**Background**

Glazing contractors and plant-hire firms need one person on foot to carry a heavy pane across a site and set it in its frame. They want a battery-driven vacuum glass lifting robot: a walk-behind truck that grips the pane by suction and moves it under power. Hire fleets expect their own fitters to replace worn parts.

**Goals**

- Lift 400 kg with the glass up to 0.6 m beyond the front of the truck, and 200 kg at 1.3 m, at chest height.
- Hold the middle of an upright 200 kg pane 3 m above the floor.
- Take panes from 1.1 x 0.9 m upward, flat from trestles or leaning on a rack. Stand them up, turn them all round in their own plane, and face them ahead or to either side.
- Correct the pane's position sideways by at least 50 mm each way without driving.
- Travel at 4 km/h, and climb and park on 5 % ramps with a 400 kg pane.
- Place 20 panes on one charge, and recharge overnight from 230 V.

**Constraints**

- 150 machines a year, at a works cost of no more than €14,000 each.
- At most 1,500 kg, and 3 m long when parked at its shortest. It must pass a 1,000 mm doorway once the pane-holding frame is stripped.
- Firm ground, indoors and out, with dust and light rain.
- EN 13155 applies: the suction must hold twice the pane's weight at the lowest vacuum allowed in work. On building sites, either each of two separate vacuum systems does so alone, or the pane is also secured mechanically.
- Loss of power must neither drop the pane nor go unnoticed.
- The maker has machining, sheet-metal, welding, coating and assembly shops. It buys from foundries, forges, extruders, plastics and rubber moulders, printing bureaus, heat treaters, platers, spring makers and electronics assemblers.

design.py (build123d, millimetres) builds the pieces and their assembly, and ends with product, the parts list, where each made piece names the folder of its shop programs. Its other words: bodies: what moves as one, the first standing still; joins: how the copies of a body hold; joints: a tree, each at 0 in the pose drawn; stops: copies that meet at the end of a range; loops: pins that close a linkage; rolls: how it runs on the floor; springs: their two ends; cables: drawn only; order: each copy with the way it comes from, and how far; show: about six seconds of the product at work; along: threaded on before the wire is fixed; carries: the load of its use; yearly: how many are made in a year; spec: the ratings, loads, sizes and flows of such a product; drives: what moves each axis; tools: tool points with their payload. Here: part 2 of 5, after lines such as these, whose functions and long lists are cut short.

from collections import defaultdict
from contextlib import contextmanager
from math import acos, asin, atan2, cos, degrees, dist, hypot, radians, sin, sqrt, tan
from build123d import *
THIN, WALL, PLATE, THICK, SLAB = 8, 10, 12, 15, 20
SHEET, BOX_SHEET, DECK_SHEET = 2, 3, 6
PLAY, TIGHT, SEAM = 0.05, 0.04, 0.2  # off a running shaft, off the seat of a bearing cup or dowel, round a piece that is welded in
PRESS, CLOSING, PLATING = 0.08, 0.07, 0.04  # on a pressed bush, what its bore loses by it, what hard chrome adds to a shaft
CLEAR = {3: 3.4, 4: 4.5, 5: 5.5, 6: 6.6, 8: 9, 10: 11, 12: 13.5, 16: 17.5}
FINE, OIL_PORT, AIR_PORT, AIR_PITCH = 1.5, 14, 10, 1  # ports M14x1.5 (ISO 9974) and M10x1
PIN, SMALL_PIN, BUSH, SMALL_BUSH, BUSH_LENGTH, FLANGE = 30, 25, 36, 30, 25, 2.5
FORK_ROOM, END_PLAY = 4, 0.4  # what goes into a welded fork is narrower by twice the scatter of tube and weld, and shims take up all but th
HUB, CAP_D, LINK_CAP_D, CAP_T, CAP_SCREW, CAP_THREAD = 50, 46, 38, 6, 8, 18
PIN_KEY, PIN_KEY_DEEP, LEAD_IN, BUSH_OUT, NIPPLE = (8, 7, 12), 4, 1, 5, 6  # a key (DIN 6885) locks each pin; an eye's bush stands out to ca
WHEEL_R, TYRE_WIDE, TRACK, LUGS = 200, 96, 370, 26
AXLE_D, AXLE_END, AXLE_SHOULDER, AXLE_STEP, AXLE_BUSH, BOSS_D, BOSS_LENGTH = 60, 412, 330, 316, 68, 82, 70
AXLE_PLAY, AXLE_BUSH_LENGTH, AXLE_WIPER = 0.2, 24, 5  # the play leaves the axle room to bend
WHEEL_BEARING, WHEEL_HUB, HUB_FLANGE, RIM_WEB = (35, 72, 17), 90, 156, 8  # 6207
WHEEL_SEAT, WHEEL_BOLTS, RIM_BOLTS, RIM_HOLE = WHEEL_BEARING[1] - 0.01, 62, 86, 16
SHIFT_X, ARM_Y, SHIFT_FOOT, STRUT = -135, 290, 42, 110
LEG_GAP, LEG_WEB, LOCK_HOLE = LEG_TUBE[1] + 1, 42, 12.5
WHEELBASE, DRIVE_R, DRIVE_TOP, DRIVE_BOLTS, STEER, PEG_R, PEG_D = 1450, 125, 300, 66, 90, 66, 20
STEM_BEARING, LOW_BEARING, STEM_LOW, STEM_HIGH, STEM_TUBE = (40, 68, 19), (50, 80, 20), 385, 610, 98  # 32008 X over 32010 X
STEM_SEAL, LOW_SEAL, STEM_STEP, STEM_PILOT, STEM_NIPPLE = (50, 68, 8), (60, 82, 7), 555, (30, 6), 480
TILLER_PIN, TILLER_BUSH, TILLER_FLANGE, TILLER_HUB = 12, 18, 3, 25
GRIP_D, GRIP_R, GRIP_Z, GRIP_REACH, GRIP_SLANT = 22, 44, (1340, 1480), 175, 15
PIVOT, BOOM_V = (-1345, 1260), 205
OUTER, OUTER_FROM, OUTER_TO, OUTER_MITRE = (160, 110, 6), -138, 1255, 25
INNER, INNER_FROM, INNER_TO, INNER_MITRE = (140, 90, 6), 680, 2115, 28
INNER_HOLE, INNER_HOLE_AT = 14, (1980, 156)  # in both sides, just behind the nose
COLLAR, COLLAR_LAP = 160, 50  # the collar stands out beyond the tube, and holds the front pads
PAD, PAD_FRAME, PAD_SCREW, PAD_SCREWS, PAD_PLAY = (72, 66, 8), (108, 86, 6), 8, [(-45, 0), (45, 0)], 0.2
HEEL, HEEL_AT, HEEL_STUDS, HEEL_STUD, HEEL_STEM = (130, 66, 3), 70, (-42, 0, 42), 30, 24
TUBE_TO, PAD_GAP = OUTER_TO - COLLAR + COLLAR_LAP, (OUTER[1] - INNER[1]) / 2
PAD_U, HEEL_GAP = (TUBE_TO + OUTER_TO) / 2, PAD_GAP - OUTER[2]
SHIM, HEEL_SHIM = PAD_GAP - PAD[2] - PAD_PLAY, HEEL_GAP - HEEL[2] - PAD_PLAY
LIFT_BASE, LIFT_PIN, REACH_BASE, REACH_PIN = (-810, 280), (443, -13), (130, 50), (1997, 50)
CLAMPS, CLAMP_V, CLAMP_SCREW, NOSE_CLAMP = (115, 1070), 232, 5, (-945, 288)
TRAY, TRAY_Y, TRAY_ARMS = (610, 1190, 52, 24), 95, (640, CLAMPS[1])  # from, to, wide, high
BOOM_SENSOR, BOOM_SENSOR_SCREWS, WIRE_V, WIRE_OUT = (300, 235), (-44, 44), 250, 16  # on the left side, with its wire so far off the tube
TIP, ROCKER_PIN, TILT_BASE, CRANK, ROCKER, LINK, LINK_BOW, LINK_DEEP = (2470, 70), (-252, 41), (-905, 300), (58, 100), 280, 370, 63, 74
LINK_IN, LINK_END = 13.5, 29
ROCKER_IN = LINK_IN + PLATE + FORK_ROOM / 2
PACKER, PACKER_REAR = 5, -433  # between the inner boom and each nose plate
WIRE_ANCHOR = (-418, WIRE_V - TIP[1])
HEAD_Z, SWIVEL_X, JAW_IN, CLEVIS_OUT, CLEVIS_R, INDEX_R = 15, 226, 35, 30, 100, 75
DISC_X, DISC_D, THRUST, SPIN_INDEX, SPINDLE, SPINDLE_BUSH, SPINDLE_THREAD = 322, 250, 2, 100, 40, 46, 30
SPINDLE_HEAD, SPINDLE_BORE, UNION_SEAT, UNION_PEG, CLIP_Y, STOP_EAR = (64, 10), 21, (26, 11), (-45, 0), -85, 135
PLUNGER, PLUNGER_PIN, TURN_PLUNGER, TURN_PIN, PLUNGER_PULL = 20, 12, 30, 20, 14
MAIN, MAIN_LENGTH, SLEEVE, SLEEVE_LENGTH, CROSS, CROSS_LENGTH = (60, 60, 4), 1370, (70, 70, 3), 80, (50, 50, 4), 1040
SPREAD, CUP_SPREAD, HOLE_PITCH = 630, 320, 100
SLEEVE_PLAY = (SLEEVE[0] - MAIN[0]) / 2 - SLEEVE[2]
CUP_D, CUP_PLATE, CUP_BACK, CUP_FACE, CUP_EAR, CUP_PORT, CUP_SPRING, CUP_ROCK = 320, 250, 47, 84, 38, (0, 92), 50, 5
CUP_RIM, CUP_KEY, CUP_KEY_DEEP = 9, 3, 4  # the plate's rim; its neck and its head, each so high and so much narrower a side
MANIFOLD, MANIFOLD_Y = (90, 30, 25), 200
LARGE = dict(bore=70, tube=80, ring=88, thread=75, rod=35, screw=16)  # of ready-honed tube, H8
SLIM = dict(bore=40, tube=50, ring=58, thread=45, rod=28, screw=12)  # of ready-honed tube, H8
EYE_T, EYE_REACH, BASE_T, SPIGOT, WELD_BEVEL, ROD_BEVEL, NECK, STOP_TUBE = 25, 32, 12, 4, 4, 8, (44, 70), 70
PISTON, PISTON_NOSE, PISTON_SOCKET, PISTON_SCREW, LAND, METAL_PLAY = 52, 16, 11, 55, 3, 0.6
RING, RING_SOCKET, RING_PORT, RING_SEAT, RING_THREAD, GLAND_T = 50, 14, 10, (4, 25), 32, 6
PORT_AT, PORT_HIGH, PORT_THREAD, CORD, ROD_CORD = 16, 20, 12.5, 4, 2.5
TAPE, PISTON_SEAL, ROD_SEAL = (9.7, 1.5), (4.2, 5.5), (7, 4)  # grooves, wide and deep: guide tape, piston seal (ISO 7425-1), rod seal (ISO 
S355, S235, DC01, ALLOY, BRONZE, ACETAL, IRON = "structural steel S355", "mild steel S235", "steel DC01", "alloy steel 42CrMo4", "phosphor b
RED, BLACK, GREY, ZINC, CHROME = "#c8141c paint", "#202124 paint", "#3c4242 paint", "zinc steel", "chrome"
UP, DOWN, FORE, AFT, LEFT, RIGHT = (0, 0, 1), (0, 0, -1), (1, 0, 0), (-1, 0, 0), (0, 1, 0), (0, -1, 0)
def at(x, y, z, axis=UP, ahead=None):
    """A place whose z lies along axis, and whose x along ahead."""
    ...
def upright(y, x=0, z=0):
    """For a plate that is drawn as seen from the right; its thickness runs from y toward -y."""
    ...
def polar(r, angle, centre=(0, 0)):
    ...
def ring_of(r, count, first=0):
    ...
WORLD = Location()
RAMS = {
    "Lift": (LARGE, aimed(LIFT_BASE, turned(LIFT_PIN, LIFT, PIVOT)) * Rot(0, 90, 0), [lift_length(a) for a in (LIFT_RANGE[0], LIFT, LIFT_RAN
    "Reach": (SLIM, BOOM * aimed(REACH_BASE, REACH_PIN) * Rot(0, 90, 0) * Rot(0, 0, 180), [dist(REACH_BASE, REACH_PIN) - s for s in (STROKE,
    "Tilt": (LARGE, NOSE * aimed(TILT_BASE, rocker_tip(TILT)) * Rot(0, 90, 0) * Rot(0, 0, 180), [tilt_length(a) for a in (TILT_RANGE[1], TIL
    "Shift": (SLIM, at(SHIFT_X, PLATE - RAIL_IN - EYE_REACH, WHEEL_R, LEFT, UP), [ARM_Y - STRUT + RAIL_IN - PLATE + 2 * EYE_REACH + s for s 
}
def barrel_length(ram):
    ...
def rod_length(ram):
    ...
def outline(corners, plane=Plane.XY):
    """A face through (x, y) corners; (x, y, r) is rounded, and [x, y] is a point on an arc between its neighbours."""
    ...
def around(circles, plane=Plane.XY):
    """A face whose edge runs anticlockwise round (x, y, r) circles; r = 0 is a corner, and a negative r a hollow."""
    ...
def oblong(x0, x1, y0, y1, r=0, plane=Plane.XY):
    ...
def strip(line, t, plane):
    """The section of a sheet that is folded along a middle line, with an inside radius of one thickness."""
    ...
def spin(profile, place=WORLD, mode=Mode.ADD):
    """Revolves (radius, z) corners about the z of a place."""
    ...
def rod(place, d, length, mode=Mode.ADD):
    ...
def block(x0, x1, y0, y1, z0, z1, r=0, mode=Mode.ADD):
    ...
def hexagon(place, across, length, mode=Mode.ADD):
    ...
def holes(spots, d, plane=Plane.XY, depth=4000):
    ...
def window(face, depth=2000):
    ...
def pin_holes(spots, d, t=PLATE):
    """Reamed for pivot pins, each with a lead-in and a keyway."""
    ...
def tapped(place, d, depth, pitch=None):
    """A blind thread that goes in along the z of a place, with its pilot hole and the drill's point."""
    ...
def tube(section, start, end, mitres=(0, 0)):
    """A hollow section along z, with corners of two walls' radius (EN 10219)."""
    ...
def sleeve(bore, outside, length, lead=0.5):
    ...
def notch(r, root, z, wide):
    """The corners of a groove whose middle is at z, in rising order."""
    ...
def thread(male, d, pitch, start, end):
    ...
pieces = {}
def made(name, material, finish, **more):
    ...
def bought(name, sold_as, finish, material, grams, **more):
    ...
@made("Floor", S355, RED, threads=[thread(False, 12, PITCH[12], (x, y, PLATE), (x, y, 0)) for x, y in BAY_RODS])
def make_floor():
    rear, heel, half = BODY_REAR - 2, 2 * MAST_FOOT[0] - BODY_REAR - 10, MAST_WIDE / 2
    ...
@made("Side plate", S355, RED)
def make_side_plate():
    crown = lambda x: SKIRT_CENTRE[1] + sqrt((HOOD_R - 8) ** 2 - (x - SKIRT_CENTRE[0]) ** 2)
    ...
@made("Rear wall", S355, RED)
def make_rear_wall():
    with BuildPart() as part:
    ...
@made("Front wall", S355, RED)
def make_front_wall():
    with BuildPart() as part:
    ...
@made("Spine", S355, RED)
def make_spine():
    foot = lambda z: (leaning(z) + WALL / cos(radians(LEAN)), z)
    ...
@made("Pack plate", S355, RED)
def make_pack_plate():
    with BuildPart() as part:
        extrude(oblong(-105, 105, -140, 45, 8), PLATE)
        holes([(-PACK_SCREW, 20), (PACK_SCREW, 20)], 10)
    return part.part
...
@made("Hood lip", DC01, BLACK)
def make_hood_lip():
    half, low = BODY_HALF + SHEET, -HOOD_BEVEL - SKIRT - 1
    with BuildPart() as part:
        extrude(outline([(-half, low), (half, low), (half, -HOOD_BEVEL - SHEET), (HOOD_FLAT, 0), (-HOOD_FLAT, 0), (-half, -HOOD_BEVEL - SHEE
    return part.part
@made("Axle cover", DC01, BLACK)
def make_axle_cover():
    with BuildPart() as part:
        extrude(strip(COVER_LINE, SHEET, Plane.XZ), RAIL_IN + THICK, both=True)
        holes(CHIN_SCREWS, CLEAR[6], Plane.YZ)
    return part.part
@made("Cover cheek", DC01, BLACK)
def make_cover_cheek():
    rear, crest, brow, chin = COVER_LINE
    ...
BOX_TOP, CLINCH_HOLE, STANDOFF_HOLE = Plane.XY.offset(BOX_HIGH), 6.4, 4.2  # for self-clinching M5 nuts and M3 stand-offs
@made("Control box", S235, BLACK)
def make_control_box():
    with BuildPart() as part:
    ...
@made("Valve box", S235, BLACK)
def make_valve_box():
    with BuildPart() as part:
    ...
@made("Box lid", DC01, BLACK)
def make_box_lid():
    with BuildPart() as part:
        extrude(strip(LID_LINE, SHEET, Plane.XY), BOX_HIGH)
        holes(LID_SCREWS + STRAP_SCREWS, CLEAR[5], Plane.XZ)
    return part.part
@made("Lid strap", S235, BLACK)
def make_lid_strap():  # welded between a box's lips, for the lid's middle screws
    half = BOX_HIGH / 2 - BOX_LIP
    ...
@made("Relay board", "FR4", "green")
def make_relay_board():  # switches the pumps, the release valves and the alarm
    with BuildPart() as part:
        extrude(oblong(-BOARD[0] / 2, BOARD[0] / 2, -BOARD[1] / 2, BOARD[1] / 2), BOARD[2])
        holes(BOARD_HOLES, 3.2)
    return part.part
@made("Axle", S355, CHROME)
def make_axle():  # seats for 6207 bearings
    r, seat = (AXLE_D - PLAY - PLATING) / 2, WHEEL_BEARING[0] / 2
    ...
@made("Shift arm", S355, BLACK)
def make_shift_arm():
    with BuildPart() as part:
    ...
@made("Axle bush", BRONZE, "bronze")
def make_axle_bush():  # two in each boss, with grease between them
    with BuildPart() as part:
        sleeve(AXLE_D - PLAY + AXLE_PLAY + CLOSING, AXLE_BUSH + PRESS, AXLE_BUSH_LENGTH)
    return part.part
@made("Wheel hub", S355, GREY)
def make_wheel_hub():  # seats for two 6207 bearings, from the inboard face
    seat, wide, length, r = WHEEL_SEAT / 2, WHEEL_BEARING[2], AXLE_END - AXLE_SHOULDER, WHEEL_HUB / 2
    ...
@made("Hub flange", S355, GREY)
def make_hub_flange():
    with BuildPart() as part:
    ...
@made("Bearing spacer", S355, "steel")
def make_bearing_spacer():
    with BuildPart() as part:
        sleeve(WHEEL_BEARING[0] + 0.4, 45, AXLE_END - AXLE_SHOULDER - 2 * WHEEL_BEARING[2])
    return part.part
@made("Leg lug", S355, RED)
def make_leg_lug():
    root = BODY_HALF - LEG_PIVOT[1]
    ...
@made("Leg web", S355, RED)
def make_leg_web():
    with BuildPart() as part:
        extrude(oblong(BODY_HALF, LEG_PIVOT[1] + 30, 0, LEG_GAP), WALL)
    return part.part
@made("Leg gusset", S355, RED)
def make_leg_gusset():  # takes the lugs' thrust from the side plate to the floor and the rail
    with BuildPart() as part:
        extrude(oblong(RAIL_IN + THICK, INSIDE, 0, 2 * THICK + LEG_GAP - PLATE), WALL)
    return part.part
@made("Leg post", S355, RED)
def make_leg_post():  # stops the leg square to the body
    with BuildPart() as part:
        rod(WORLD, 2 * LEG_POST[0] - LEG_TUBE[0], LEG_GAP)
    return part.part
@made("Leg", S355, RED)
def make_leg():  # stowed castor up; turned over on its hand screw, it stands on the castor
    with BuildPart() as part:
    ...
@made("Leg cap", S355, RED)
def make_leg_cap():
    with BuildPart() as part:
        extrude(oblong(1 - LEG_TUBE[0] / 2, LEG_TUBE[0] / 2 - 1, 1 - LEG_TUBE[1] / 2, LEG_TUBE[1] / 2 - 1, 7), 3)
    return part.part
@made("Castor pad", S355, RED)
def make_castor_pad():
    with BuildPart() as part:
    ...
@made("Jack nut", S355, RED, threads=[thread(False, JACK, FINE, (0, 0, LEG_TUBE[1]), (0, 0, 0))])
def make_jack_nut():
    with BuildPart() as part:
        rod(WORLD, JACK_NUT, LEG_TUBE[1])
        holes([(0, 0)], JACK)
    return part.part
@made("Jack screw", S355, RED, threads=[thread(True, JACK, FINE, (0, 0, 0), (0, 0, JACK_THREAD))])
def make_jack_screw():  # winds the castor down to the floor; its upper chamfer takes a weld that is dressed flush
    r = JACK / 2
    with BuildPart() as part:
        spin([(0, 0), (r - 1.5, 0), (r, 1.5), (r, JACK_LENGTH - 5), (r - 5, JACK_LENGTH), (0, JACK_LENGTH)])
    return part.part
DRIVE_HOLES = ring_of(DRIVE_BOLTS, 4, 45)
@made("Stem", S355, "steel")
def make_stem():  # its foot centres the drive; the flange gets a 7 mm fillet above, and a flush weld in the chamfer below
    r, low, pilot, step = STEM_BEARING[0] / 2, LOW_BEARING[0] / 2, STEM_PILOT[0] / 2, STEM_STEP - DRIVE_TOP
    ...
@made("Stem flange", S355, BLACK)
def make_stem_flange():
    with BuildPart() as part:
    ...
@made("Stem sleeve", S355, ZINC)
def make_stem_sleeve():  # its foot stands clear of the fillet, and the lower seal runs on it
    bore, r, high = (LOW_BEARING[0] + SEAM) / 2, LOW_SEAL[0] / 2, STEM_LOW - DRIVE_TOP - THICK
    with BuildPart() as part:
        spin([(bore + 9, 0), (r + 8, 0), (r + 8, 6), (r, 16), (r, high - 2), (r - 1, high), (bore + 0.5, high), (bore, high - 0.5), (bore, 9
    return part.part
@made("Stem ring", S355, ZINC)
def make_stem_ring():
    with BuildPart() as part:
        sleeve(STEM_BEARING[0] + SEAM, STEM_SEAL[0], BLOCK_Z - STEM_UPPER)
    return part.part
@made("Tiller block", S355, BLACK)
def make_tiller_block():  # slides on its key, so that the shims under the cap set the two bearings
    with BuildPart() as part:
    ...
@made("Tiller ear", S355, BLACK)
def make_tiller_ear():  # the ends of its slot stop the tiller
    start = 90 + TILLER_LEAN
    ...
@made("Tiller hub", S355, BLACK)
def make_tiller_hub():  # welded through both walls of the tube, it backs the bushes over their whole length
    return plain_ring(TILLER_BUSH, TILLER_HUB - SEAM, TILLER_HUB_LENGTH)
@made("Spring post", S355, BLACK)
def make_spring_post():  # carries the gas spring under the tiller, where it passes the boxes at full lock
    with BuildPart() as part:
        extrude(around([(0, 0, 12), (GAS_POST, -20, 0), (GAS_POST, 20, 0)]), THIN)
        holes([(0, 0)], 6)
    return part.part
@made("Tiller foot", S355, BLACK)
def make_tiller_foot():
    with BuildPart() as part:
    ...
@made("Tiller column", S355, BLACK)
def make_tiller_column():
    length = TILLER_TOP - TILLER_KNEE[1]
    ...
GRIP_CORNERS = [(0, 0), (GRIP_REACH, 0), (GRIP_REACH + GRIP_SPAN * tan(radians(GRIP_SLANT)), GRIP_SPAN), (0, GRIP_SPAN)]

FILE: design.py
@made("Grip loop", S235, BLACK)
def make_grip_loop():
    with BuildPart() as part:
        with BuildLine() as path:
            FilletPolyline(*GRIP_CORNERS, radius=GRIP_R)
        with BuildSketch(Plane.YZ):
            Circle(GRIP_D / 2)
            Circle(GRIP_D / 2 - 2, mode=Mode.SUBTRACT)
        sweep(path=path.line)
    return part.part


# Pins, bushes and hubs

BOOM_GAP, NOSE_GAP, ROCKER_OUT, JAW_OUT = OUTER[1], INNER[1] + 2 * PACKER, ROCKER_IN + PLATE, JAW_IN + THICK
BOOM_WIDE, NOSE_WIDE = BOOM_GAP + 2 * PLATE, NOSE_GAP + 2 * PLATE


def pin_key_outline(plane):
    r = PIN_KEY[0] / 2
    return outline([(0, r), (r - PIN_KEY[2], r), [-PIN_KEY[2], 0], (r - PIN_KEY[2], -r), (0, -r)], plane)


def pivot_pin(d, length):
    r, half = (d - PLAY - PLATING) / 2, length / 2
    with BuildPart() as part:
        spin([(0, -half), (r - 1, -half), (r, 1 - half), (r, half - 1), (r - 1, half), (0, half)])
        for s in (-1, 1):
            tapped(at(0, 0, s * half, (0, 0, -s)), CAP_SCREW, CAP_THREAD)
        extrude(pin_key_outline(Plane((d / 2 - PIN_KEY_DEEP, 0, half), x_dir=UP, z_dir=FORE)), PIN_KEY[1], mode=Mode.SUBTRACT)
    return part.part


@made("Boom pin", ALLOY, CHROME)
def make_boom_pin():
    return pivot_pin(PIN, BOOM_WIDE)


@made("Nose pin", ALLOY, CHROME)
def make_nose_pin():
    return pivot_pin(PIN, NOSE_WIDE)


@made("Swivel pin", ALLOY, CHROME)
def make_swivel_pin():
    return pivot_pin(PIN, 2 * JAW_OUT)


@made("Cheek pin", ALLOY, CHROME)
def make_cheek_pin():
    return pivot_pin(SMALL_PIN, BOOM_WIDE)


@made("Ram pin", ALLOY, CHROME)
def make_ram_pin():
    return pivot_pin(SMALL_PIN, NOSE_WIDE)


@made("Link pin", ALLOY, CHROME)
def make_link_pin():
    return pivot_pin(SMALL_PIN, 2 * ROCKER_OUT)


def end_cap(d):  # countersunk for ISO 10642 M8
    r, hole, sink = d / 2, CLEAR[CAP_SCREW] / 2, 1.12 * CAP_SCREW
    with BuildPart() as part:
        spin([(hole, 0), (r, 0), (r, CAP_T - 1), (r - 1, CAP_T), (sink, CAP_T), (hole, CAP_T - sink + hole)])
    return part.part


@made("Pin cap", S355, ZINC)
def make_pin_cap():
    return end_cap(CAP_D)


@made("Link cap", S355, RED)
def make_link_cap():
    return end_cap(LINK_CAP_D)


DRY_BUSH = "self-lubricating bush, high-tensile bronze with graphite plugs, 100 MPa, "


def flanged(shaft, seat, length, flange_d, flange):
    a, b = (shaft + PLAY) / 2, (seat + TIGHT) / 2
    with BuildPart() as part:
        spin([(a + 0.5, -length), (b - 0.5, -length), (b, 0.5 - length), (b, 0), (flange_d / 2, 0), (flange_d / 2, flange), (a + 0.5, flange), (a, flange - 0.5), (a, 0.5 - length)])
    return part.part


@bought("Flanged bush", DRY_BUSH + "30x36x27.5, flange 46x2.5", "bronze", BRONZE, 80)
def make_flanged_bush():
    return flanged(PIN, BUSH, BUSH_LENGTH, 46, FLANGE)


@bought("Tiller bush", DRY_BUSH + "12x18x20, flange 25x3", "bronze", BRONZE, 28)
def make_tiller_bush():
    return flanged(TILLER_PIN, TILLER_BUSH, 17, TILLER_HUB, TILLER_FLANGE)


def plain_ring(bore, outside, length):
    with BuildPart() as part:
        sleeve(bore, outside, length)
    return part.part


def dry_bush(shaft, seat, length):
    return plain_ring(shaft + PLAY, seat + TIGHT, length)


@bought("Large bush", DRY_BUSH + "30x36x35", "bronze", BRONZE, 85)
def make_large_bush():
    return dry_bush(PIN, BUSH, EYE_T + 2 * BUSH_OUT)


@bought("Reach bush", DRY_BUSH + "25x30x35", "bronze", BRONZE, 60)
def make_reach_bush():
    return dry_bush(SMALL_PIN, SMALL_BUSH, EYE_T + 2 * BUSH_OUT)


@bought("Eye bush", DRY_BUSH + "25x30x25", "bronze", BRONZE, 42)
def make_eye_bush():
    return dry_bush(SMALL_PIN, SMALL_BUSH, EYE_T)


@bought("Link bush", DRY_BUSH + "25x30x12", "bronze", BRONZE, 20)
def make_link_bush():
    return dry_bush(SMALL_PIN, SMALL_BUSH, PLATE)


def hub_length(gap):
    return gap - 2 * FLANGE - FORK_ROOM


@made("Mast hub", S355, RED)
def make_mast_hub():  # its bevels take welds that are dressed flush
    a, b, length = BUSH / 2, (HUB - SEAM) / 2, hub_length(BOOM_GAP)
    with BuildPart() as part:
        spin([(a + 0.5, 0), (b - WELD_BEVEL, 0), (b, WELD_BEVEL), (b, length - WELD_BEVEL), (b - WELD_BEVEL, length), (a + 0.5, length), (a, length - 0.5), (a, 0.5)])
    return part.part


@made("Nose hub", S355, RED)
def make_nose_hub():
    return plain_ring(BUSH, HUB - SEAM, hub_length(NOSE_GAP))


@made("Swivel hub", S355, RED)
def make_swivel_hub():
    return plain_ring(BUSH, HUB - SEAM, hub_length(2 * JAW_IN))


def spacer(d, bush, gap):
    """Pressed onto an eye's bush, so that eye and spacers go into their fork as one."""
    bore, seat, r, length = (d + 0.4) / 2, bush / 2, bush / 2 + 4, (gap - EYE_T - FORK_ROOM) / 2
    with BuildPart() as part:
        spin([(seat + 0.5, 0), (r, 0), (r, length - 2), (r - 2, length), (bore + 1, length), (bore, length - 1), (bore, BUSH_OUT + 0.5), (seat, BUSH_OUT + 0.5), (seat, 0.5)])
    return part.part


@made("Lift spacer", S355, ZINC)
def make_lift_spacer():
    return spacer(PIN, BUSH, BOOM_GAP)


@made("Tilt spacer", S355, ZINC)
def make_tilt_spacer():
    return spacer(PIN, BUSH, NOSE_GAP)


@made("Cheek spacer", S355, ZINC)
def make_cheek_spacer():
    return spacer(SMALL_PIN, SMALL_BUSH, BOOM_GAP)


@made("Nose spacer", S355, ZINC)
def make_nose_spacer():
    return spacer(SMALL_PIN, SMALL_BUSH, NOSE_GAP)


# Booms; a tube's z is the boom's u, and its x is the boom's -v

COLLAR_MID = OUTER_TO - COLLAR / 2 - PAD_U


@made("Outer boom", S355, RED)
def make_outer_boom():  # of tube whose inner weld bead is scarfed
    left, right = (Plane.XZ.offset(s * OUTER[1] / 2) for s in (-1, 1))
    with BuildPart() as part:
        tube(OUTER, OUTER_FROM, TUBE_TO, (-OUTER_MITRE, 0))
        holes([(BOOM_V - CLAMP_V, u) for u in CLAMPS], CLAMP_SCREW, right, 20)
        holes([(BOOM_V - CLAMP_V, CLAMPS[0]), *[(BOOM_V - BOOM_SENSOR[1], BOOM_SENSOR[0] + u) for u in BOOM_SENSOR_SCREWS]], CLAMP_SCREW, left, 20)
    return part.part


TRAY_SCREW, TRAY_CLAMP = TRAY_Y - 12, TRAY_Y + 4
TRAY_LINE = [(s * (TRAY[2] - SHEET) / 2, z) for s, z in ((-1, TRAY[3]), (-1, SHEET / 2), (1, SHEET / 2), (1, TRAY[3]))]


@made("Tray arm", S355, RED)
def make_tray_arm():
    with BuildPart() as part:
        extrude(oblong(-16, 16, 20, TRAY_Y + TRAY[2] / 2 + 2, 4), THIN)
        holes([(0, TRAY_SCREW), (0, TRAY_CLAMP)], CLAMP_SCREW)
    return part.part


@made("Hose tray", DC01, ZINC)
def make_hose_tray():  # the tilt hoses roll down into it as the boom draws in
    with BuildPart() as part:
        extrude(strip(TRAY_LINE, SHEET, Plane.YZ.offset(TRAY[0])), TRAY[1] - TRAY[0])
        holes([(u, TRAY_SCREW - TRAY_Y) for u in TRAY_ARMS], CLEAR[CLAMP_SCREW])
    return part.part


@made("Boom end", S355, RED)
def make_boom_end():
    half = OUTER[0] / 2 / cos(radians(OUTER_MITRE)) - 2
    with BuildPart() as part:
        extrude(oblong(-half, half, 2 - OUTER[1] / 2, OUTER[1] / 2 - 2, 8), 5)
    return part.part


@made("Boom cheek", S355, RED)
def make_boom_cheek():
    with BuildPart() as part:
        extrude(around([(10, -55, 60), (115, -10, 55), (140, 165, 30), (-95, 165, 30), (-45, -20, 65)]), PLATE)
        pin_holes([(0, 0)], PIN)
        pin_holes([REACH_BASE], SMALL_PIN)
    return part.part


@made("Kite plate", S355, RED)
def make_kite_plate():
    with BuildPart() as part:
        extrude(around([(*LIFT_PIN, 42), (560, 125, 28), (560, 278, 28), (455, 348, 30), (395, 280, 28), (395, 125, 28)]), PLATE)
        pin_holes([LIFT_PIN], PIN)
    return part.part


def collar_plate(half):  # countersunk for ISO 10642 M8
    hole, sink = CLEAR[PAD_SCREW] / 2, 1.12 * PAD_SCREW
    with BuildPart() as part:
        extrude(oblong(COLLAR_MID - COLLAR / 2, COLLAR_MID + COLLAR / 2, -half, half, 3), WALL)
        for spot in PAD_SCREWS:
            spin([(0, 0), (hole, 0), (hole, WALL - sink + hole), (sink, WALL), (0, WALL)], Pos(*spot), Mode.SUBTRACT)
    return part.part


@made("Collar side", S355, RED)
def make_collar_side():
    return collar_plate(OUTER[0] / 2 + WALL)


@made("Collar top", S355, RED)
def make_collar_top():
    return collar_plate(OUTER[1] / 2)


def pad_outline(size, wider=0):
    return oblong(-size[0] / 2 - wider, size[0] / 2 + wider, -size[1] / 2 - wider, size[1] / 2 + wider, 6 + wider)


@made("Pad frame", S355, ZINC)
def make_pad_frame():  # takes the pad's drag, and comes out of the boom's mouth with pad and shim
    with BuildPart() as part:
        extrude(pad_outline(PAD_FRAME), PAD_FRAME[2])
        window(pad_outline(PAD, SEAM))
        holes(PAD_SCREWS, PAD_SCREW)
    return part.part


def wear_plate(t):
    """The window puts the load beside the tube's webs."""
    with BuildPart() as part:
        extrude(pad_outline(PAD), t)
        window(oblong(-22, 22, -12, 12, 8))
    return part.part


@made("Wear pad", ACETAL, "white plastic")
def make_wear_pad():  # it can wear by 3 before any steel touches
    return wear_plate(PAD[2])


@made("Pad shim", "stainless steel 304", "stainless steel")
def make_pad_shim():  # each is picked, from none to 3.5, to leave its pad 0.2 of play; all are drawn at the middle size
    return wear_plate(SHIM)


def heel_plate(t):
    with BuildPart() as part:
        extrude(pad_outline(HEEL), t)
        holes([(u, 0) for u in HEEL_STUDS], HEEL_STUD + 0.3)
    return part.part


@made("Heel pad", ACETAL, "white plastic")
def make_heel_pad():
    return heel_plate(HEEL[2])


@made("Heel shim", "stainless steel 304", "stainless steel")
def make_heel_shim():  # shim, pad and studs are picked to suit each pair of tubes; all are drawn at the middle size
    return heel_plate(HEEL_SHIM)


@made("Heel stud", ACETAL, "white plastic")
def make_heel_stud():
    r, stem, high = HEEL_STUD / 2, (HEEL_STEM - 0.1) / 2, HEEL_GAP - 2 * PAD_PLAY
    with BuildPart() as part:
        spin([(0, -INNER[2]), (stem - 0.5, -INNER[2]), (stem, 0.5 - INNER[2]), (stem, 0), (r, 0), (r, high - 0.3), (r - 0.3, high), (0, high)])
    return part.part


@made("Inner boom", S355, BLACK)
def make_inner_boom():
    with BuildPart() as part:
        tube(INNER, INNER_FROM, INNER_TO, (0, INNER_MITRE))
        for plane in (Plane.XZ, Plane.YZ):
            holes([(0, INNER_FROM + HEEL_AT + u) for u in HEEL_STUDS], HEEL_STEM, plane)
        holes([(BOOM_V - INNER_HOLE_AT[1], INNER_HOLE_AT[0])], INNER_HOLE, Plane.XZ)
    return part.part


NOSE_LUG = (REACH_PIN[0] - TIP[0], REACH_PIN[1] - TIP[1])


@made("Nose packer", S355, BLACK)
def make_nose_packer():  # sets the nose plates apart, so that the link's caps and the tilt cylinder pass between them
    low, high = (BOOM_V - TIP[1] + s * (INNER[0] / 2 + PACKER) for s in (-1, 1))
    front = lambda y: INNER_TO - TIP[0] + 2 * PACKER + (BOOM_V - TIP[1] - y) * tan(radians(INNER_MITRE))
    with BuildPart() as part:
        extrude(outline([(PACKER_REAR, low, 4), (front(low), low, 4), (front(high), high, 4), (PACKER_REAR, high, 4)]), PACKER)
    return part.part


@made("Nose plate", S355, BLACK)
def make_nose_plate():
    with BuildPart() as part:
        extrude(around([(0, 0, 55), (-450, 265, 62), (-945, 305, 22), (-945, 272, 22), (-455, 228, -20), (-450, 30, -15), (*NOSE_LUG, 35)]), PLATE)
        pin_holes([(0, 0), ROCKER_PIN, TILT_BASE], PIN)
        pin_holes([NOSE_LUG], SMALL_PIN)
        holes([NOSE_CLAMP, WIRE_ANCHOR], CLAMP_SCREW)
    return part.part


# Tilt linkage and head

@made("Rocker", S355, RED)
def make_rocker():
    with BuildPart() as part:
        extrude(around([(0, 0, 37), (ROCKER, 0, 27)]), PLATE)
        holes([(0, 0)], HUB)
        pin_holes([(ROCKER, 0)], SMALL_PIN)
    return part.part


LINK_R = (LINK**2 / 4 + LINK_BOW**2) / (2 * LINK_BOW)
LINK_CENTRE = (LINK / 2, LINK_BOW - LINK_R)


@made("Curved link", S355, RED)
def make_curved_link():
    half = degrees(asin(LINK / 2 / LINK_R))
    rear, front = (lambda a: polar(LINK_END, 90 + half + a)), (lambda a: polar(LINK_END, 90 - half - a, (LINK, 0)))
    with BuildPart() as part:
        extrude(outline([rear(0), list(rear(90)), rear(180), [LINK / 2, LINK_BOW - LINK_DEEP / 2], front(180), list(front(90)), front(0), [LINK / 2, LINK_BOW + LINK_DEEP / 2]]), PLATE)
        holes([(0, 0), (LINK, 0)], SMALL_BUSH)
    return part.part


@made("Link stay", S355, RED)
def make_link_stay():
    with BuildPart() as part:
        rod(WORLD, 36, 2 * LINK_IN)
    return part.part


JAW_ROOT, JAW_REAR = 105, 72


@made("Bracket side", S355, RED)
def make_bracket_side():
    top, low = HEAD_Z + JAW_IN, HEAD_Z - JAW_OUT
    with BuildPart() as part:
        extrude(outline([(-40, -82, 25), (195, -82, 25), (195, low), (JAW_REAR, low), (JAW_REAR, low + THICK + SEAM), (JAW_ROOT, low + THICK + SEAM), (JAW_ROOT, top), (JAW_REAR, top),
                         (JAW_REAR, top + THICK + SEAM), (JAW_ROOT, top + THICK + SEAM), (JAW_ROOT - 10, 134, 40), (-40, 134, 25)]), PLATE)
        holes([(0, 0)], HUB)
        pin_holes([CRANK], SMALL_PIN)
    return part.part


def jaw():
    rear = JAW_REAR - SWIVEL_X
    extrude(around([(rear + 2, 2 - ROCKER_OUT - 5, 2), (0, 0, 48), (rear + 2, ROCKER_OUT + 3, 2)]), THICK)
    pin_holes([(0, 0)], PIN, THICK)


@made("Upper jaw", S355, RED)
def make_upper_jaw():
    with BuildPart() as part:
        jaw()
        holes([(-INDEX_R, 0)], TURN_PLUNGER)
    return part.part


@made("Lower jaw", S355, RED)
def make_lower_jaw():
    with BuildPart() as part:
        jaw()
    return part.part


TURN_HOLES, SPIN_HOLES = [polar(INDEX_R, a) for a in (90, 180, 270)], ring_of(SPIN_INDEX, 8)


TURN_HOLE = TURN_PIN + 0.5


@made("Clevis plate", S355, RED)
def make_clevis_plate():  # its ears stop the side turn on the bracket's sides
    front, stop = DISC_X - SWIVEL_X, ROCKER_OUT + SEAM
    half = [(0, CLEVIS_R), (stop, CLEVIS_R, 4), (stop, STOP_EAR, 2), (stop + 24, STOP_EAR, 8), (front, CLEVIS_R)]
    with BuildPart() as part:
        extrude(outline([(c[0], -c[1], *c[2:]) for c in half] + half[::-1] + [[-CLEVIS_R, 0]]), PLATE)
        window(oblong(front - SPINDLE_HEAD[1] - 2, front + 10, -SPINDLE_HEAD[0] / 2 - 5, SPINDLE_HEAD[0] / 2 + 5, 3))
        holes([(0, 0)], HUB)
        holes(TURN_HOLES, TURN_HOLE)
    return part.part


@made("Clevis disc", S355, RED)
def make_clevis_disc():
    with BuildPart() as part:
        rod(WORLD, DISC_D, THICK)
        holes([(0, 0)], SPINDLE + SEAM)
        holes([(0, -SPIN_INDEX)], PLUNGER)
        holes([(CLIP_Y, 0)], CLAMP_SCREW)
    return part.part


SPINDLE_STACK, SPINDLE_SHIM, SPINDLE_WASHER, SPINDLE_END = 2 * THICK + 2 * THRUST + MAIN[0] + PLATE + 0.1, 1.5, 6, 21
SPINDLE_SHOULDER, SPINDLE_RELIEF = SPINDLE_STACK - SPINDLE_SHIM, (4, 7)


@made("Spindle", S355, "steel")
def make_spindle():  # its head lies behind the disc with a 6 mm fillet all round; the hoses run through it; M30x1.5 for the lock nut, and a plain spigot for the union
    r, t, z, head, back = (SPINDLE - PLAY) / 2, SPINDLE_THREAD / 2, SPINDLE_SHOULDER, SPINDLE_HEAD[0] / 2, -SPINDLE_HEAD[1]
    land, start, end = (z + a for a in (*SPINDLE_RELIEF, SPINDLE_END))
    spigot, tip = (UNION_SEAT[0] - PLAY) / 2, end + UNION_SEAT[1]
    with BuildPart() as part:
        spin([(SPINDLE_BORE / 2 + 2, back), (head - 1, back), (head, back + 1), (head, 0), (r, 0), (r, z - 1), (r - 1, z), (t, z), (t, land), (t - 1.2, land), (t - 1.2, start), (t, start),
              (t, end - 1), (t - 1, end), (spigot, end), (spigot, tip - 0.5), (spigot - 0.5, tip), (SPINDLE_BORE / 2, tip), (SPINDLE_BORE / 2, back + 2)])
    return part.part


@made("Spindle washer", S355, ZINC)
def make_spindle_washer():
    with BuildPart() as part:
        rod(WORLD, 58, SPINDLE_WASHER)
        holes([(0, 0)], SPINDLE_THREAD + 1)
    return part.part


@made("Thrust ring", BRONZE, "bronze")
def make_thrust_ring():
    with BuildPart() as part:
        rod(WORLD, 170, THRUST)
        holes([(0, 0)], SPINDLE + 0.4)
    return part.part


@made("Thrust washer", BRONZE, "bronze")
def make_thrust_washer():
    with BuildPart() as part:
        rod(WORLD, 58, THRUST)
        holes([(0, 0)], SPINDLE + 0.4)
    return part.part


@bought("Spindle bush", DRY_BUSH + "40x46x12", "bronze", BRONZE, 38)
def make_spindle_bush():
    return dry_bush(SPINDLE, SPINDLE_BUSH, PLATE)


@made("Bar disc", S355, RED)
def make_bar_disc():
    with BuildPart() as part:
        rod(WORLD, DISC_D, THICK)
        holes([(0, 0)], SPINDLE_BUSH)
        holes(SPIN_HOLES, LOCK_HOLE)
    return part.part


@made("Bar boss", S355, RED)
def make_bar_boss():
    with BuildPart() as part:
        extrude(oblong(-60, 60, -33, 33, 15), PLATE)
        holes([(0, 0)], SPINDLE_BUSH)
        holes([UNION_PEG], 8)
    return part.part


SPREADS = [s * (SPREAD - k * HOLE_PITCH) for s in (-1, 1) for k in range(4)]
CUP_SPREADS = [s * (CUP_SPREAD + k * HOLE_PITCH) for s in (-1, 1) for k in (-1, 0, 1)]
MANIFOLD_SCREWS = (-8, 8)


@made("Main bar", S355, RED)
def make_main_bar():
    with BuildPart() as part:
        tube(MAIN, -MAIN_LENGTH / 2, MAIN_LENGTH / 2)
        holes([(0, 0)], SPINDLE + 2, Plane.YZ)
        holes([(0, z) for z in SPREADS], LOCK_HOLE, Plane.XZ)
        holes([(0, MANIFOLD_Y + z) for z in MANIFOLD_SCREWS], 4, Plane.YZ.offset(MAIN[0] / 2), 20)
    return part.part


@made("Bar sleeve", S355, RED)
def make_bar_sleeve():  # its bore is 4 wider than the bar, for the scatter of both tubes, welds and powder; the tube's seam lies at the back, where all that room is
    with BuildPart() as part:
        tube(SLEEVE, -SLEEVE_LENGTH / 2, SLEEVE_LENGTH / 2)
        holes([(SLEEVE_PLAY, 0)], LOCK_HOLE, Plane.XZ)
        holes([(0, 0)], CLEAR[10], Plane.YZ.offset(-SLEEVE[0] / 2), 20)
    return part.part


@made("Clamp boss", S355, RED)
def make_clamp_boss():  # spans the sleeve's back wall, and takes the knob's thrust to its corners
    half = SLEEVE[1] / 2 - 3 * SLEEVE[2]
    with BuildPart() as part:
        extrude(oblong(-18, 18, -half, half, 6), PLATE)
        holes([(0, 0)], 10)
    return part.part


@made("Cross bar", S355, RED)
def make_cross_bar():
    with BuildPart() as part:
        tube(CROSS, -CROSS_LENGTH / 2, CROSS_LENGTH / 2)
        holes([(0, z) for z in CUP_SPREADS], 12.2, Plane.XZ)
    return part.part


@made("Cross bar cap", S355, RED)
def make_cross_bar_cap():
    half = CROSS[0] / 2 - 1
    with BuildPart() as part:
        extrude(oblong(-half, half, -half, half, 7), 3)
    return part.part


MANIFOLD_OUTLETS = (-27, 27)


@made("Manifold", "aluminium 6061-T6", "aluminium")
def make_manifold():  # two separate circuits
    long, wide, high = MANIFOLD
    with BuildPart() as part:
        block(-long / 2, long / 2, -wide / 2, wide / 2, 0, high)
        holes([(x, 0) for x in MANIFOLD_SCREWS], CLEAR[4])
        holes([(x, high / 2) for x in MANIFOLD_OUTLETS], AIR_PORT, Plane.XZ)
        for s in (-1, 1):
            tapped(at(s * long / 2, 0, high / 2, (-s, 0, 0)), AIR_PORT, 11, AIR_PITCH)
    return part.part


# Cups: z runs from the cross bar's middle toward the pane, x along the bar

CUP_SEAT = CUP_BACK + CUP_RIM
CUP_FRONT = CUP_SEAT + 2 * CUP_KEY
CUP_FLOOR, CUP_STOP, CUP_MOUTH = CUP_FRONT + 7, 105, 14
KEY_HEAD, KEY_NECK = (CUP_PLATE / 2 - k * CUP_KEY_DEEP for k in (1, 2))
CUP_BEAD = [(0, CUP_FRONT), (KEY_HEAD, CUP_FRONT), (KEY_HEAD, CUP_SEAT + CUP_KEY), (KEY_NECK, CUP_SEAT + CUP_KEY), (KEY_NECK, CUP_SEAT)]  # where plate and rubber meet


def frustum(low, high, z0, z1):
    loft([oblong(*low, plane=Plane.XY.offset(z0)), oblong(*high, plane=Plane.XY.offset(z1))], ruled=True)


def cup_casting(stock=0):
    r, root, stop = CUP_PLATE / 2, CUP_BACK + 1, CROSS[0] / 2 / cos(radians(CUP_ROCK)) + (CUP_STOP + 7) * tan(radians(CUP_ROCK))
    cast = [(r + stock - 0.5, CUP_BACK), (r + stock, CUP_FRONT + stock), (0, CUP_FRONT + stock)]
    spin([(0, CUP_BACK), *(cast if stock else [(r - 1, CUP_BACK), (r, CUP_BACK + 1), (r, CUP_SEAT), *CUP_BEAD[::-1]])])
    for s in (-1, 1):
        frustum((-95, 95, *sorted((s * 26, s * (CUP_EAR + 2)))), (-20, 20, *sorted((s * 28, s * (CUP_EAR - 1)))), root, -20)
        for x in (-32, 32):
            frustum((x - 4.5, x + 4.5, *sorted((s * 34, s * 112))), (x - 3, x + 3, *sorted((s * 34, s * 42))), root, 0)
        spin([(0, root), (6, root), (5, CUP_BACK - 13), (0, CUP_BACK - 13)], Pos(s * CUP_SPRING, 0))
        spin([(0, root), (9, root), (7, stop), (0, stop)], Pos(s * CUP_STOP, 0))
    back = faces().filter_by(Plane.XY).filter_by_position(Axis.Z, CUP_BACK - 0.1, CUP_BACK + 0.1)[0]
    fillet([edge for wire in back.inner_wires() for edge in wire.edges()], 3)


@made("Cup plate", "aluminium A356", "aluminium")
def make_cup_plate():
    with BuildPart() as part:
        cup_casting()
        holes([(0, 0)], 12.2, Plane.XZ)
        holes([CUP_PORT], AIR_PORT)
    return part.part


def cup_faces():
    """The cup's back and front, as (radius, z) from the axis to the lip."""
    r = CUP_D / 2
    return [*CUP_BEAD, (CUP_PLATE / 2 + 10, CUP_SEAT, 12), (r, CUP_FACE - 5)], [(0, CUP_FLOOR), (120, CUP_FLOOR, 30), (r - 10, CUP_FACE, 4), (r - 1, CUP_FACE)]


def cup_channels(mode):
    """They keep the whole face open to the port when the pane lies on it."""
    floor, r = CUP_FLOOR - 2, CUP_PORT[1]
    spin([(r - 5, floor), (r + 5, floor), (r + 7, floor + 4), (r - 7, floor + 4)], mode=mode)
    for angle in (45, 135):
        extrude(Rot(0, 0, angle) * outline([(-2, floor), (2, floor), (6, floor + 12), (-6, floor + 12)], Plane.XZ), 121, both=True, mode=mode)


@made("Cup", "rubber EPDM", "#e9ece4 rubber")
def make_cup():  # vulcanised onto its plate, and hooked behind the plate's head all round; a worn cup is changed with its plate, by one screw
    back, front = cup_faces()
    with BuildPart() as part:
        spin(back + front[::-1])
        cup_channels(Mode.SUBTRACT)
        holes([CUP_PORT], CUP_MOUTH)
    return part.part


SPRING = dict(wire=2, outer=22, active_coils=3.5, free_length=30, fitted_length=CUP_BACK - CROSS[0] / 2)


@made("Cup spring", "stainless steel 304", "stainless steel")
def make_cup_spring():
    with BuildPart() as part:
        rod(WORLD, SPRING["outer"], SPRING["fitted_length"])
        holes([(0, 0)], SPRING["outer"] - 2 * SPRING["wire"])
    return part.part


# Hydraulic cylinders

def eye(bush, r):
    with BuildPart() as part:
        extrude(outline([(0, -r), (EYE_REACH, -r + 4), (EYE_REACH, r - 4), (0, r), [-r, 0]]), EYE_T)
        holes([(0, 0)], bush)
    return part.part


@made("Large eye", S355, BLACK)
def make_large_eye():
    return eye(BUSH, 30)


@made("Ram eye", S355, BLACK)
def make_ram_eye():
    return eye(SMALL_BUSH, 25)


def ram_base(size):
    """The bevel takes a weld through the whole wall, which the spigot backs."""
    r, spigot = size["tube"] / 2, (size["bore"] - SEAM) / 2
    with BuildPart() as part:
        spin([(0, 0), (r - 2, 0), (r, 2), (r, BASE_T - WELD_BEVEL), (r - WELD_BEVEL, BASE_T), (spigot, BASE_T), (spigot, BASE_T + SPIGOT - 1), (spigot - 1, BASE_T + SPIGOT), (0, BASE_T + SPIGOT)])
    return part.part


@made("Large base", S355, BLACK)
def make_large_base():
    return ram_base(LARGE)


@made("Slim base", S355, BLACK)
def make_slim_base():
    return ram_base(SLIM)


@made("Shift foot", S355, BLACK)
def make_shift_foot():
    with BuildPart() as part:
        extrude(oblong(-32, 32, -SHIFT_FOOT - 16, SHIFT_FOOT + 16, 10), PLATE)
        holes([(0, -SHIFT_FOOT), (0, SHIFT_FOOT)], 10)
    return part.part

def barrel(ram):
    size = RAMS[ram][0]
    with BuildPart() as part:
        rod(WORLD, size["tube"], barrel_length(ram))
        holes([(0, 0)], size["bore"])
        holes([(0, PORT_AT)], 12, Plane.YZ.offset(size["tube"] / 2), 30)
    return part.part


@made("Lift barrel", S355, BLACK)
def make_lift_barrel():
    return barrel("Lift")


@made("Reach barrel", S355, BLACK)
def make_reach_barrel():
    return barrel("Reach")


@made("Tilt barrel", S355, BLACK)
def make_tilt_barrel():
    return barrel("Tilt")


@made("Shift barrel", S355, BLACK)
def make_shift_barrel():
    return barrel("Shift")


@made("Port boss", S355, BLACK)
def make_port_boss():
    with BuildPart() as part:
        spin([(3, -3), (5.9, -3), (5.9, 0), (11, 0), (11, PORT_HIGH - 0.5), (10.5, PORT_HIGH), (3, PORT_HIGH)])
        tapped(at(0, 0, PORT_HIGH, DOWN), OIL_PORT, PORT_THREAD, FINE)
    return part.part


def gland_seat(size):
    return size["bore"] + 2


def head_ring(size):
    """Its socket centres it on the barrel. Its seat is bored after welding, so wide that the piston's seal passes the port untouched, and a cone leads the seal in."""
    r, socket, seat, t = size["ring"] / 2, (size["tube"] + SEAM) / 2, gland_seat(size) / 2, size["thread"] / 2
    with BuildPart() as part:
        spin([(size["bore"] / 2, 0), (socket, 0), (socket, 3 - RING_SOCKET), (socket + 3, -RING_SOCKET), (r, -RING_SOCKET), (r, RING), (t, RING), (t, RING_THREAD), (t + 0.3, RING_THREAD),
              (t + 0.3, RING_THREAD - 4), (t - 0.54 * FINE, RING_THREAD - 4), (seat, RING_SEAT[1]), (seat, RING_SEAT[0]), (seat - 0.3, RING_SEAT[0])])
        holes([(0, RING_PORT)], 12, Plane.YZ.offset(r), 30)
    return part.part


@made("Large ring", S355, BLACK, threads=[thread(False, LARGE["thread"], FINE, (0, 0, RING), (0, 0, RING_THREAD))])
def make_large_ring():
    return head_ring(LARGE)


@made("Slim ring", S355, BLACK, threads=[thread(False, SLIM["thread"], FINE, (0, 0, RING), (0, 0, RING_THREAD))])
def make_slim_ring():
    return head_ring(SLIM)


NOSE_SEAL, ROD_TAPE, ROD_SEAL_AT, WIPER, ROD_RING = 21.5, 11, 38.5, 5, 6


def ring_groove(r, z, cord):
    """For an O-ring that seals outward, squeezed by 17%."""
    return notch(r, r - round(0.82 * cord, 1), z, round(1.3 * cord, 1))


def spanner_holes(size):
    return ring_of((size["ring"] + size["rod"] + 8) / 4, 2, 90)


def gland(size):
    r, seat, t, shaft, top = size["ring"] / 2, (gland_seat(size) - 0.1) / 2, size["thread"] / 2, size["rod"] / 2, RING + GLAND_T
    nose, bore, land = size["bore"] / 2 - 2, shaft + METAL_PLAY / 2, RING_PORT + 6
    with BuildPart() as part:
        spin([(bore, LAND), (nose - 0.5, LAND), (nose, LAND + 0.5), (nose, land), (seat - 0.5, land), (seat, land + 1), *ring_groove(seat, NOSE_SEAL, CORD), (seat, RING_THREAD + 1), (t - 1, RING_THREAD + 1),
              (t, RING_THREAD + 2), (t, RING - 4), (t - 1.2, RING - 4), (t - 1.2, RING), (r, RING), (r, top - 1), (r - 1, top), (shaft + 4, top), (shaft + 4, top - WIPER), (bore, top - WIPER),
              *notch(bore, shaft + ROD_SEAL[1], ROD_SEAL_AT, ROD_SEAL[0])[::-1], *notch(bore, shaft + TAPE[1] + PLAY, ROD_TAPE, TAPE[0])[::-1]])
        for x, y in spanner_holes(size):
            spin([(0, 0), (2, 0), (2, 3), (0, 4.2)], at(x, y, top, DOWN), Mode.SUBTRACT)
    return part.part


@made("Large gland", IRON, "blackened steel", threads=[thread(True, LARGE["thread"], FINE, (0, 0, RING_THREAD + 1), (0, 0, RING - 4))])
def make_large_gland():
    return gland(LARGE)


@made("Slim gland", IRON, "blackened steel", threads=[thread(True, SLIM["thread"], FINE, (0, 0, RING_THREAD + 1), (0, 0, RING - 4))])
def make_slim_gland():
    return gland(SLIM)


PISTON_MID = (PISTON + PISTON_NOSE) / 2
PISTON_TAPES = [PISTON_MID + s * (LAND + (PISTON_SEAL[0] + TAPE[0]) / 2) for s in (-1, 1)]


def piston(size):
    """It runs on two guide tapes with its seal between them, and its screw's head bears on metal."""
    bore, screw, socket = size["bore"] / 2, size["screw"], (size["rod"] + PLAY + PLATING) / 2
    r, head = bore - METAL_PLAY / 2, 0.75 * screw + 1
    tapes = [notch(r, bore - TAPE[1] - PLAY, z, TAPE[0]) for z in PISTON_TAPES]
    with BuildPart() as part:
        spin([(head, 0), (r - 3, 0), (r - 3, PISTON_NOSE), (r - 1, PISTON_NOSE), (r, PISTON_NOSE + 1), *tapes[0], *notch(r, bore - PISTON_SEAL[1], PISTON_MID, PISTON_SEAL[0]), *tapes[1],
              (r, PISTON - 1), (r - 1, PISTON), (socket + 0.6, PISTON), (socket, PISTON - 2), (socket, PISTON - PISTON_SOCKET), (CLEAR[screw] / 2, PISTON - PISTON_SOCKET), (CLEAR[screw] / 2, screw + 1), (head, screw + 1)])
    return part.part


@made("Large piston", IRON, "steel")
def make_large_piston():
    return piston(LARGE)


@made("Slim piston", IRON, "steel")
def make_slim_piston():
    return piston(SLIM)


ROD_THREAD = 35


def piston_rod(ram, bevel=1):
    size, length = RAMS[ram][0], rod_length(ram)
    r = size["rod"] / 2
    with BuildPart() as part:
        spin([(0, 0), (r - 1, 0), (r, 2), *ring_groove(r, ROD_RING, ROD_CORD), (r, length - bevel), (r - bevel, length), (0, length)])
        tapped(WORLD, size["screw"], ROD_THREAD)
        if ram == "Shift":
            tapped(at(0, 0, length, DOWN), size["screw"], ROD_THREAD)
    return part.part


@made("Lift rod", S355, CHROME)
def make_lift_rod():
    return piston_rod("Lift")


@made("Reach rod", S355, CHROME)
def make_reach_rod():
    return piston_rod("Reach")


@made("Tilt rod", S355, CHROME)
def make_tilt_rod():  # it pulls the load, so its eye is welded on in a bevel, which is filled and dressed flush
    return piston_rod("Tilt", ROD_BEVEL)


@made("Shift rod", S355, CHROME)
def make_shift_rod():
    return piston_rod("Shift")


@made("Shift strut", S355, ZINC)
def make_shift_strut():
    return plain_ring(13, SLIM["rod"], STRUT)


@made("Rod neck", S355, BLACK)
def make_rod_neck():
    return plain_ring(LARGE["rod"] + SEAM, *NECK)


@made("Stop tube", S355, "steel")
def make_stop_tube():  # keeps piston and gland apart, so that the long rod stays guided
    return plain_ring(SLIM["rod"] + 0.4, SLIM["bore"] - 4, STOP_TUBE)


# Standard parts

HEADS = {3: 5.5, 4: 7, 5: 8.5, 6: 10, 8: 13, 10: 16, 12: 18, 16: 24, 24: 36}
BUTTONS, HEX_HIGH, NUT_HIGH, WASHERS = {5: 9.5, 6: 10.5}, {8: 5.3, 10: 6.4, 12: 7.5}, {8: 6.8, 10: 8.4, 12: 10.8, 16: 14.8}, {12: (13, 24, 2.5), 16: (17, 30, 3)}
STANDARDS = {"Cap screw": "ISO4762", "Button screw": "ISO7380", "Sunk screw": "ISO10642", "Set screw": "ISO4026", "Bolt": "ISO4017", "Tie rod": "ROD", "Nut": "ISO4032", "Lock nut": "ISO7040",
             "Washer": "ISO7089", "Standoff": "STANDOFF", "Clinch nut": "CLINCH", "Dowel": "ISO2338", "Seal": "ORING", "Thin nut": "ISO4035", "Cable gland": "GLAND"}


def standard(kind, d, length=None):
    """Lists a standard part, and gives its name."""
    size = ("" if kind in ("Dowel", "Seal") else "M") + f"{d}" + (f"x{length}" if length else "")
    pieces[f"{kind} {size}"] = {"bought": f"{STANDARDS[kind]} {size}", **({"material": "TPU"} if kind == "Seal" else {})}
    return f"{kind} {size}"


def make_cap_screw(d, length):
    with BuildPart() as part:
        rod(Pos(0, 0, -length), d, length)
        rod(WORLD, HEADS[d], d)
        hexagon(Pos(0, 0, 0.45 * d), 0.8 * d, d, Mode.SUBTRACT)
    return part.part


def make_button_screw(d, length):
    r, high = BUTTONS[d] / 2, 0.55 * d
    with BuildPart() as part:
        spin([(0, -length), (d / 2, -length), (d / 2, 0), (r, 0), (r, 0.15 * high), [0.75 * r, 0.7 * high], (0.4 * r, high), (0, high)])
        hexagon(Pos(0, 0, 0.4 * high), 0.6 * d, d, Mode.SUBTRACT)
    return part.part


def make_sunk_screw(d, length):
    with BuildPart() as part:
        spin([(0, -length), (d / 2, -length), (d / 2, -0.62 * d), (1.12 * d, 0), (0, 0)])
        hexagon(Pos(0, 0, -0.4 * d), 0.62 * d, d, Mode.SUBTRACT)
    return part.part


def make_set_screw(d, length):
    with BuildPart() as part:
        spin([(0, -length), (d / 2 - 0.6, -length), (d / 2, 0.6 - length), (d / 2, 0), (0, 0)])
        hexagon(Pos(0, 0, -0.6 * d), d / 2, d, Mode.SUBTRACT)
    return part.part


def make_bolt(d, length):
    with BuildPart() as part:
        rod(Pos(0, 0, -length), d, length)
        hexagon(WORLD, HEADS[d], HEX_HIGH[d])
    return part.part


def make_tie_rod(d, length):
    with BuildPart() as part:
        rod(Pos(0, 0, -length), d, length)
    return part.part


def make_nut(d):
    with BuildPart() as part:
        hexagon(WORLD, HEADS[d], NUT_HIGH[d])
        holes([(0, 0)], d)
    return part.part


def make_thin_nut(d):
    with BuildPart() as part:
        hexagon(WORLD, HEADS[d], d / 2)
        holes([(0, 0)], d)
    return part.part


def make_cable_gland(d):
    with BuildPart() as part:
        spin([(0, -8), (d / 2, -8), (d / 2, 0), (7.6, 0), (7.6, 5.5), (10.6, 5.5), (10.6, 19), (10, 20), (7.6, 25), (0, 25)])
        hexagon(WORLD, d + 3, 3.5)
        holes([(0, 0)], d / 2)
    return part.part


def make_lock_nut(d):
    with BuildPart() as part:
        hexagon(WORLD, HEADS[d], NUT_HIGH[d])
        rod(WORLD, 1.4 * d, NUT_HIGH[d] + 0.3 * d)
        holes([(0, 0)], d)
    return part.part


def make_washer(d):
    with BuildPart() as part:
        rod(WORLD, *WASHERS[d][1:])
        holes([(0, 0)], WASHERS[d][0])
    return part.part


def make_standoff(d, length):
    with BuildPart() as part:
        rod(WORLD, d + 1.2, length)
        holes([(0, 0)], d)
    return part.part


def make_clinch_nut(d):
    with BuildPart() as part:
        rod(Pos(0, 0, -0.9), CLINCH_HOLE, 0.9)
        rod(WORLD, 8.7, 2)
        holes([(0, 0)], d)
    return part.part


def make_dowel(d, length):
    with BuildPart() as part:
        spin([(0, 0), (0.4 * d, 0), (d / 2, d / 10), (d / 2, length - d / 10), (0.4 * d, length), (0, length)])
    return part.part


def make_seal(bore, cord):
    with BuildPart() as part:
        Torus((bore + cord) / 2, cord / 2)
    return part.part


# Bought units: wheels and bearings

FRONT_WHEEL, DRIVE_UNIT = "solid wheel 4.00-8, 400 mm, 900 kg, on a split steel rim", "horizontal drive wheel 250 x 80, 1200 kg, with motor 24 V 1200 W, gearbox 32:1 and spring-applied brake 16 N m"
CASTOR, RIM_R = "swivel castor 100 x 32, 128 high, polyurethane, 300 kg", 104


@bought("Tyre", FRONT_WHEEL, "#2b2b2b rubber", "rubber NR", 13000)
def make_tyre():
    w, r, root = TYRE_WIDE / 2, WHEEL_R, WHEEL_R - 9
    half = [(r, 15), (root, 16), (root, 20), (r - 0.5, 21), (r - 3, w - 2, 9), (150, w + 2, 150), (RIM_R + 16, w - 6), (RIM_R, w - 10)]
    with BuildPart() as part:
        spin(half + [(c[0], -c[1], *c[2:]) for c in half[::-1]])
        for offset, z, long, slant in ((0, 38, 40, 0), (0.5, -38, 40, 0), (0.25, 0, 42, 30)):
            with Locations(*[Rot(0, 0, 360 * (k + offset) / LUGS) * Pos(root + 8 - 6 * bool(z), 0, z) * Rot(slant, 0, 0) for k in range(LUGS)]):
                Box(16 + 12 * bool(z), 14 if z else 9, long, mode=Mode.SUBTRACT)
    return part.part


@bought("Rim", FRONT_WHEEL, BLACK, S235, 4000)
def make_rim():
    w, web = TYRE_WIDE / 2, RIM_WEB / 2
    half = [(WHEEL_HUB / 2 + 0.2, web), (RIM_R - 5, web, 4), (RIM_R - 4, w - 7, 4), (RIM_R + 13, w - 1), (RIM_R + 16, w - 3), (RIM_R + 16, w - 6), (RIM_R, w - 10)]
    with BuildPart() as part:
        spin(half + [(c[0], -c[1], *c[2:]) for c in half[::-1]])
        holes(ring_of(WHEEL_BOLTS, 5, 90), 13)
        holes(ring_of(RIM_BOLTS, 5, 54), CLEAR[8])
        holes(ring_of(RIM_BOLTS, 5, 90), RIM_HOLE)
    return part.part


@bought("Wheel bearing inner", "ball bearing 6207-2RS C3", "steel", "bearing steel 100Cr6", 110)
def make_wheel_bearing_inner():
    with BuildPart() as part:
        sleeve(WHEEL_BEARING[0], 48, WHEEL_BEARING[2])
        spin([(23, 4), (28, 4), (28, WHEEL_BEARING[2] - 4), (23, WHEEL_BEARING[2] - 4)])
    return part.part


@bought("Wheel bearing outer", "ball bearing 6207-2RS C3", "steel", "bearing steel 100Cr6", 180)
def make_wheel_bearing_outer():
    with BuildPart() as part:
        sleeve(48.1, *WHEEL_BEARING[1:])
        rod(Pos(0, 0, 3.98), 56.04, WHEEL_BEARING[2] - 7.96, Mode.SUBTRACT)
    return part.part


def bearing_cone(bore, outside, wide):
    with BuildPart() as part:
        spin([(bore / 2, 0), (outside / 2 - 8, 0), (outside / 2 - 2, wide), (bore / 2, wide)])
    return part.part


def bearing_cup(bore, outside, wide):
    r, high = outside / 2, wide - 3
    with BuildPart() as part:
        spin([(r - 7.98, 0), (r - 1, 0), (r, 1), (r, high), (r - 7.98 + 6 * high / wide, high)])
    return part.part


@bought("Stem bearing cone", "tapered roller bearing 32008 X", "steel", "bearing steel 100Cr6", 170)
def make_stem_bearing_cone():
    return bearing_cone(*STEM_BEARING)


@bought("Stem bearing cup", "tapered roller bearing 32008 X", "steel", "bearing steel 100Cr6", 100)
def make_stem_bearing_cup():
    return bearing_cup(*STEM_BEARING)


@bought("Lower bearing cone", "tapered roller bearing 32010 X", "steel", "bearing steel 100Cr6", 240)
def make_lower_bearing_cone():
    return bearing_cone(*LOW_BEARING)


@bought("Lower bearing cup", "tapered roller bearing 32010 X", "steel", "bearing steel 100Cr6", 130)
def make_lower_bearing_cup():
    return bearing_cup(*LOW_BEARING)


def lip_seal(shaft, seat, wide):
    with BuildPart() as part:
        spin([(shaft / 2 + 2, 0), (seat / 2, 0), (seat / 2, wide), (shaft / 2 - 0.3, wide), (shaft / 2 - 0.3, wide - 1), (shaft / 2 + 2, wide - 2.5)])
    return part.part


@bought("Stem seal", "shaft seal DIN 3760 AS 50x68x8", "black rubber", "rubber NBR", 20)
def make_stem_seal():
    return lip_seal(*STEM_SEAL)


@bought("Lower seal", "shaft seal DIN 3760 AS 60x82x7", "black rubber", "rubber NBR", 26)
def make_lower_seal():
    return lip_seal(*LOW_SEAL)


@bought("Axle wiper", "rod wiper 60x68x5, metal case", "black rubber", "rubber NBR", 12)
def make_axle_wiper():
    return lip_seal(AXLE_D, AXLE_BUSH, AXLE_WIPER)


@bought("Grease nipple", "grease nipple DIN 71412 A M6x1", ZINC, S235, 3, threads=[thread(True, NIPPLE, 1, (0, 0, 0), (0, 0, -5.5))])
def make_grease_nipple():
    with BuildPart() as part:
        spin([(0, -5.5), (NIPPLE / 2, -5.5), (NIPPLE / 2, 3), (2.2, 6), (3.2, 8), (2, 10.5), (0, 10.5)])
        hexagon(WORLD, 7, 3)
    return part.part


DRIVE_PAD = DRIVE_TOP - DRIVE_R


@bought("Drive gearbox", DRIVE_UNIT, BLACK, "ductile iron", 15000, threads=[thread(False, 10, 1.5, (x, y, DRIVE_PAD), (x, y, DRIVE_PAD - 18)) for x, y in DRIVE_HOLES])
def make_drive_gearbox():
    with BuildPart() as part:
        spin([(0, -35), (25, -35), (25, 44), (116, 44), (116, 80, 14), (84, 98), (84, 104), (0, 104)], upright(0))
        extrude(outline([(-100, 50), (100, 50), (66, DRIVE_PAD - 20), (-66, DRIVE_PAD - 20)], Plane.XZ.offset(44)), 32)
        rod(Pos(0, 0, DRIVE_PAD - 30), 190, 30)
        rod(at(0, 0, DRIVE_PAD, DOWN), STEM_PILOT[0] + 0.1, STEM_PILOT[1] + 2, Mode.SUBTRACT)
        for x, y in DRIVE_HOLES:
            rod(at(x, y, DRIVE_PAD, DOWN), 10, 18, Mode.SUBTRACT)
        for x, z in ring_of(102, 8, 22.5):
            hexagon(upright(-80, x, z), 13, 13)
    return part.part

@bought("Drive motor", DRIVE_UNIT, "aluminium", "mild steel S235", 11000)
def make_drive_motor():
    with BuildPart() as part:
        spin([(0, 104), (80, 104), (80, 118), (75, 120), (75, 148), (79, 150), (79, 162), (0, 162)], upright(0))
        block(55, 100, -146, -112, -10, 35, 4)
    return part.part
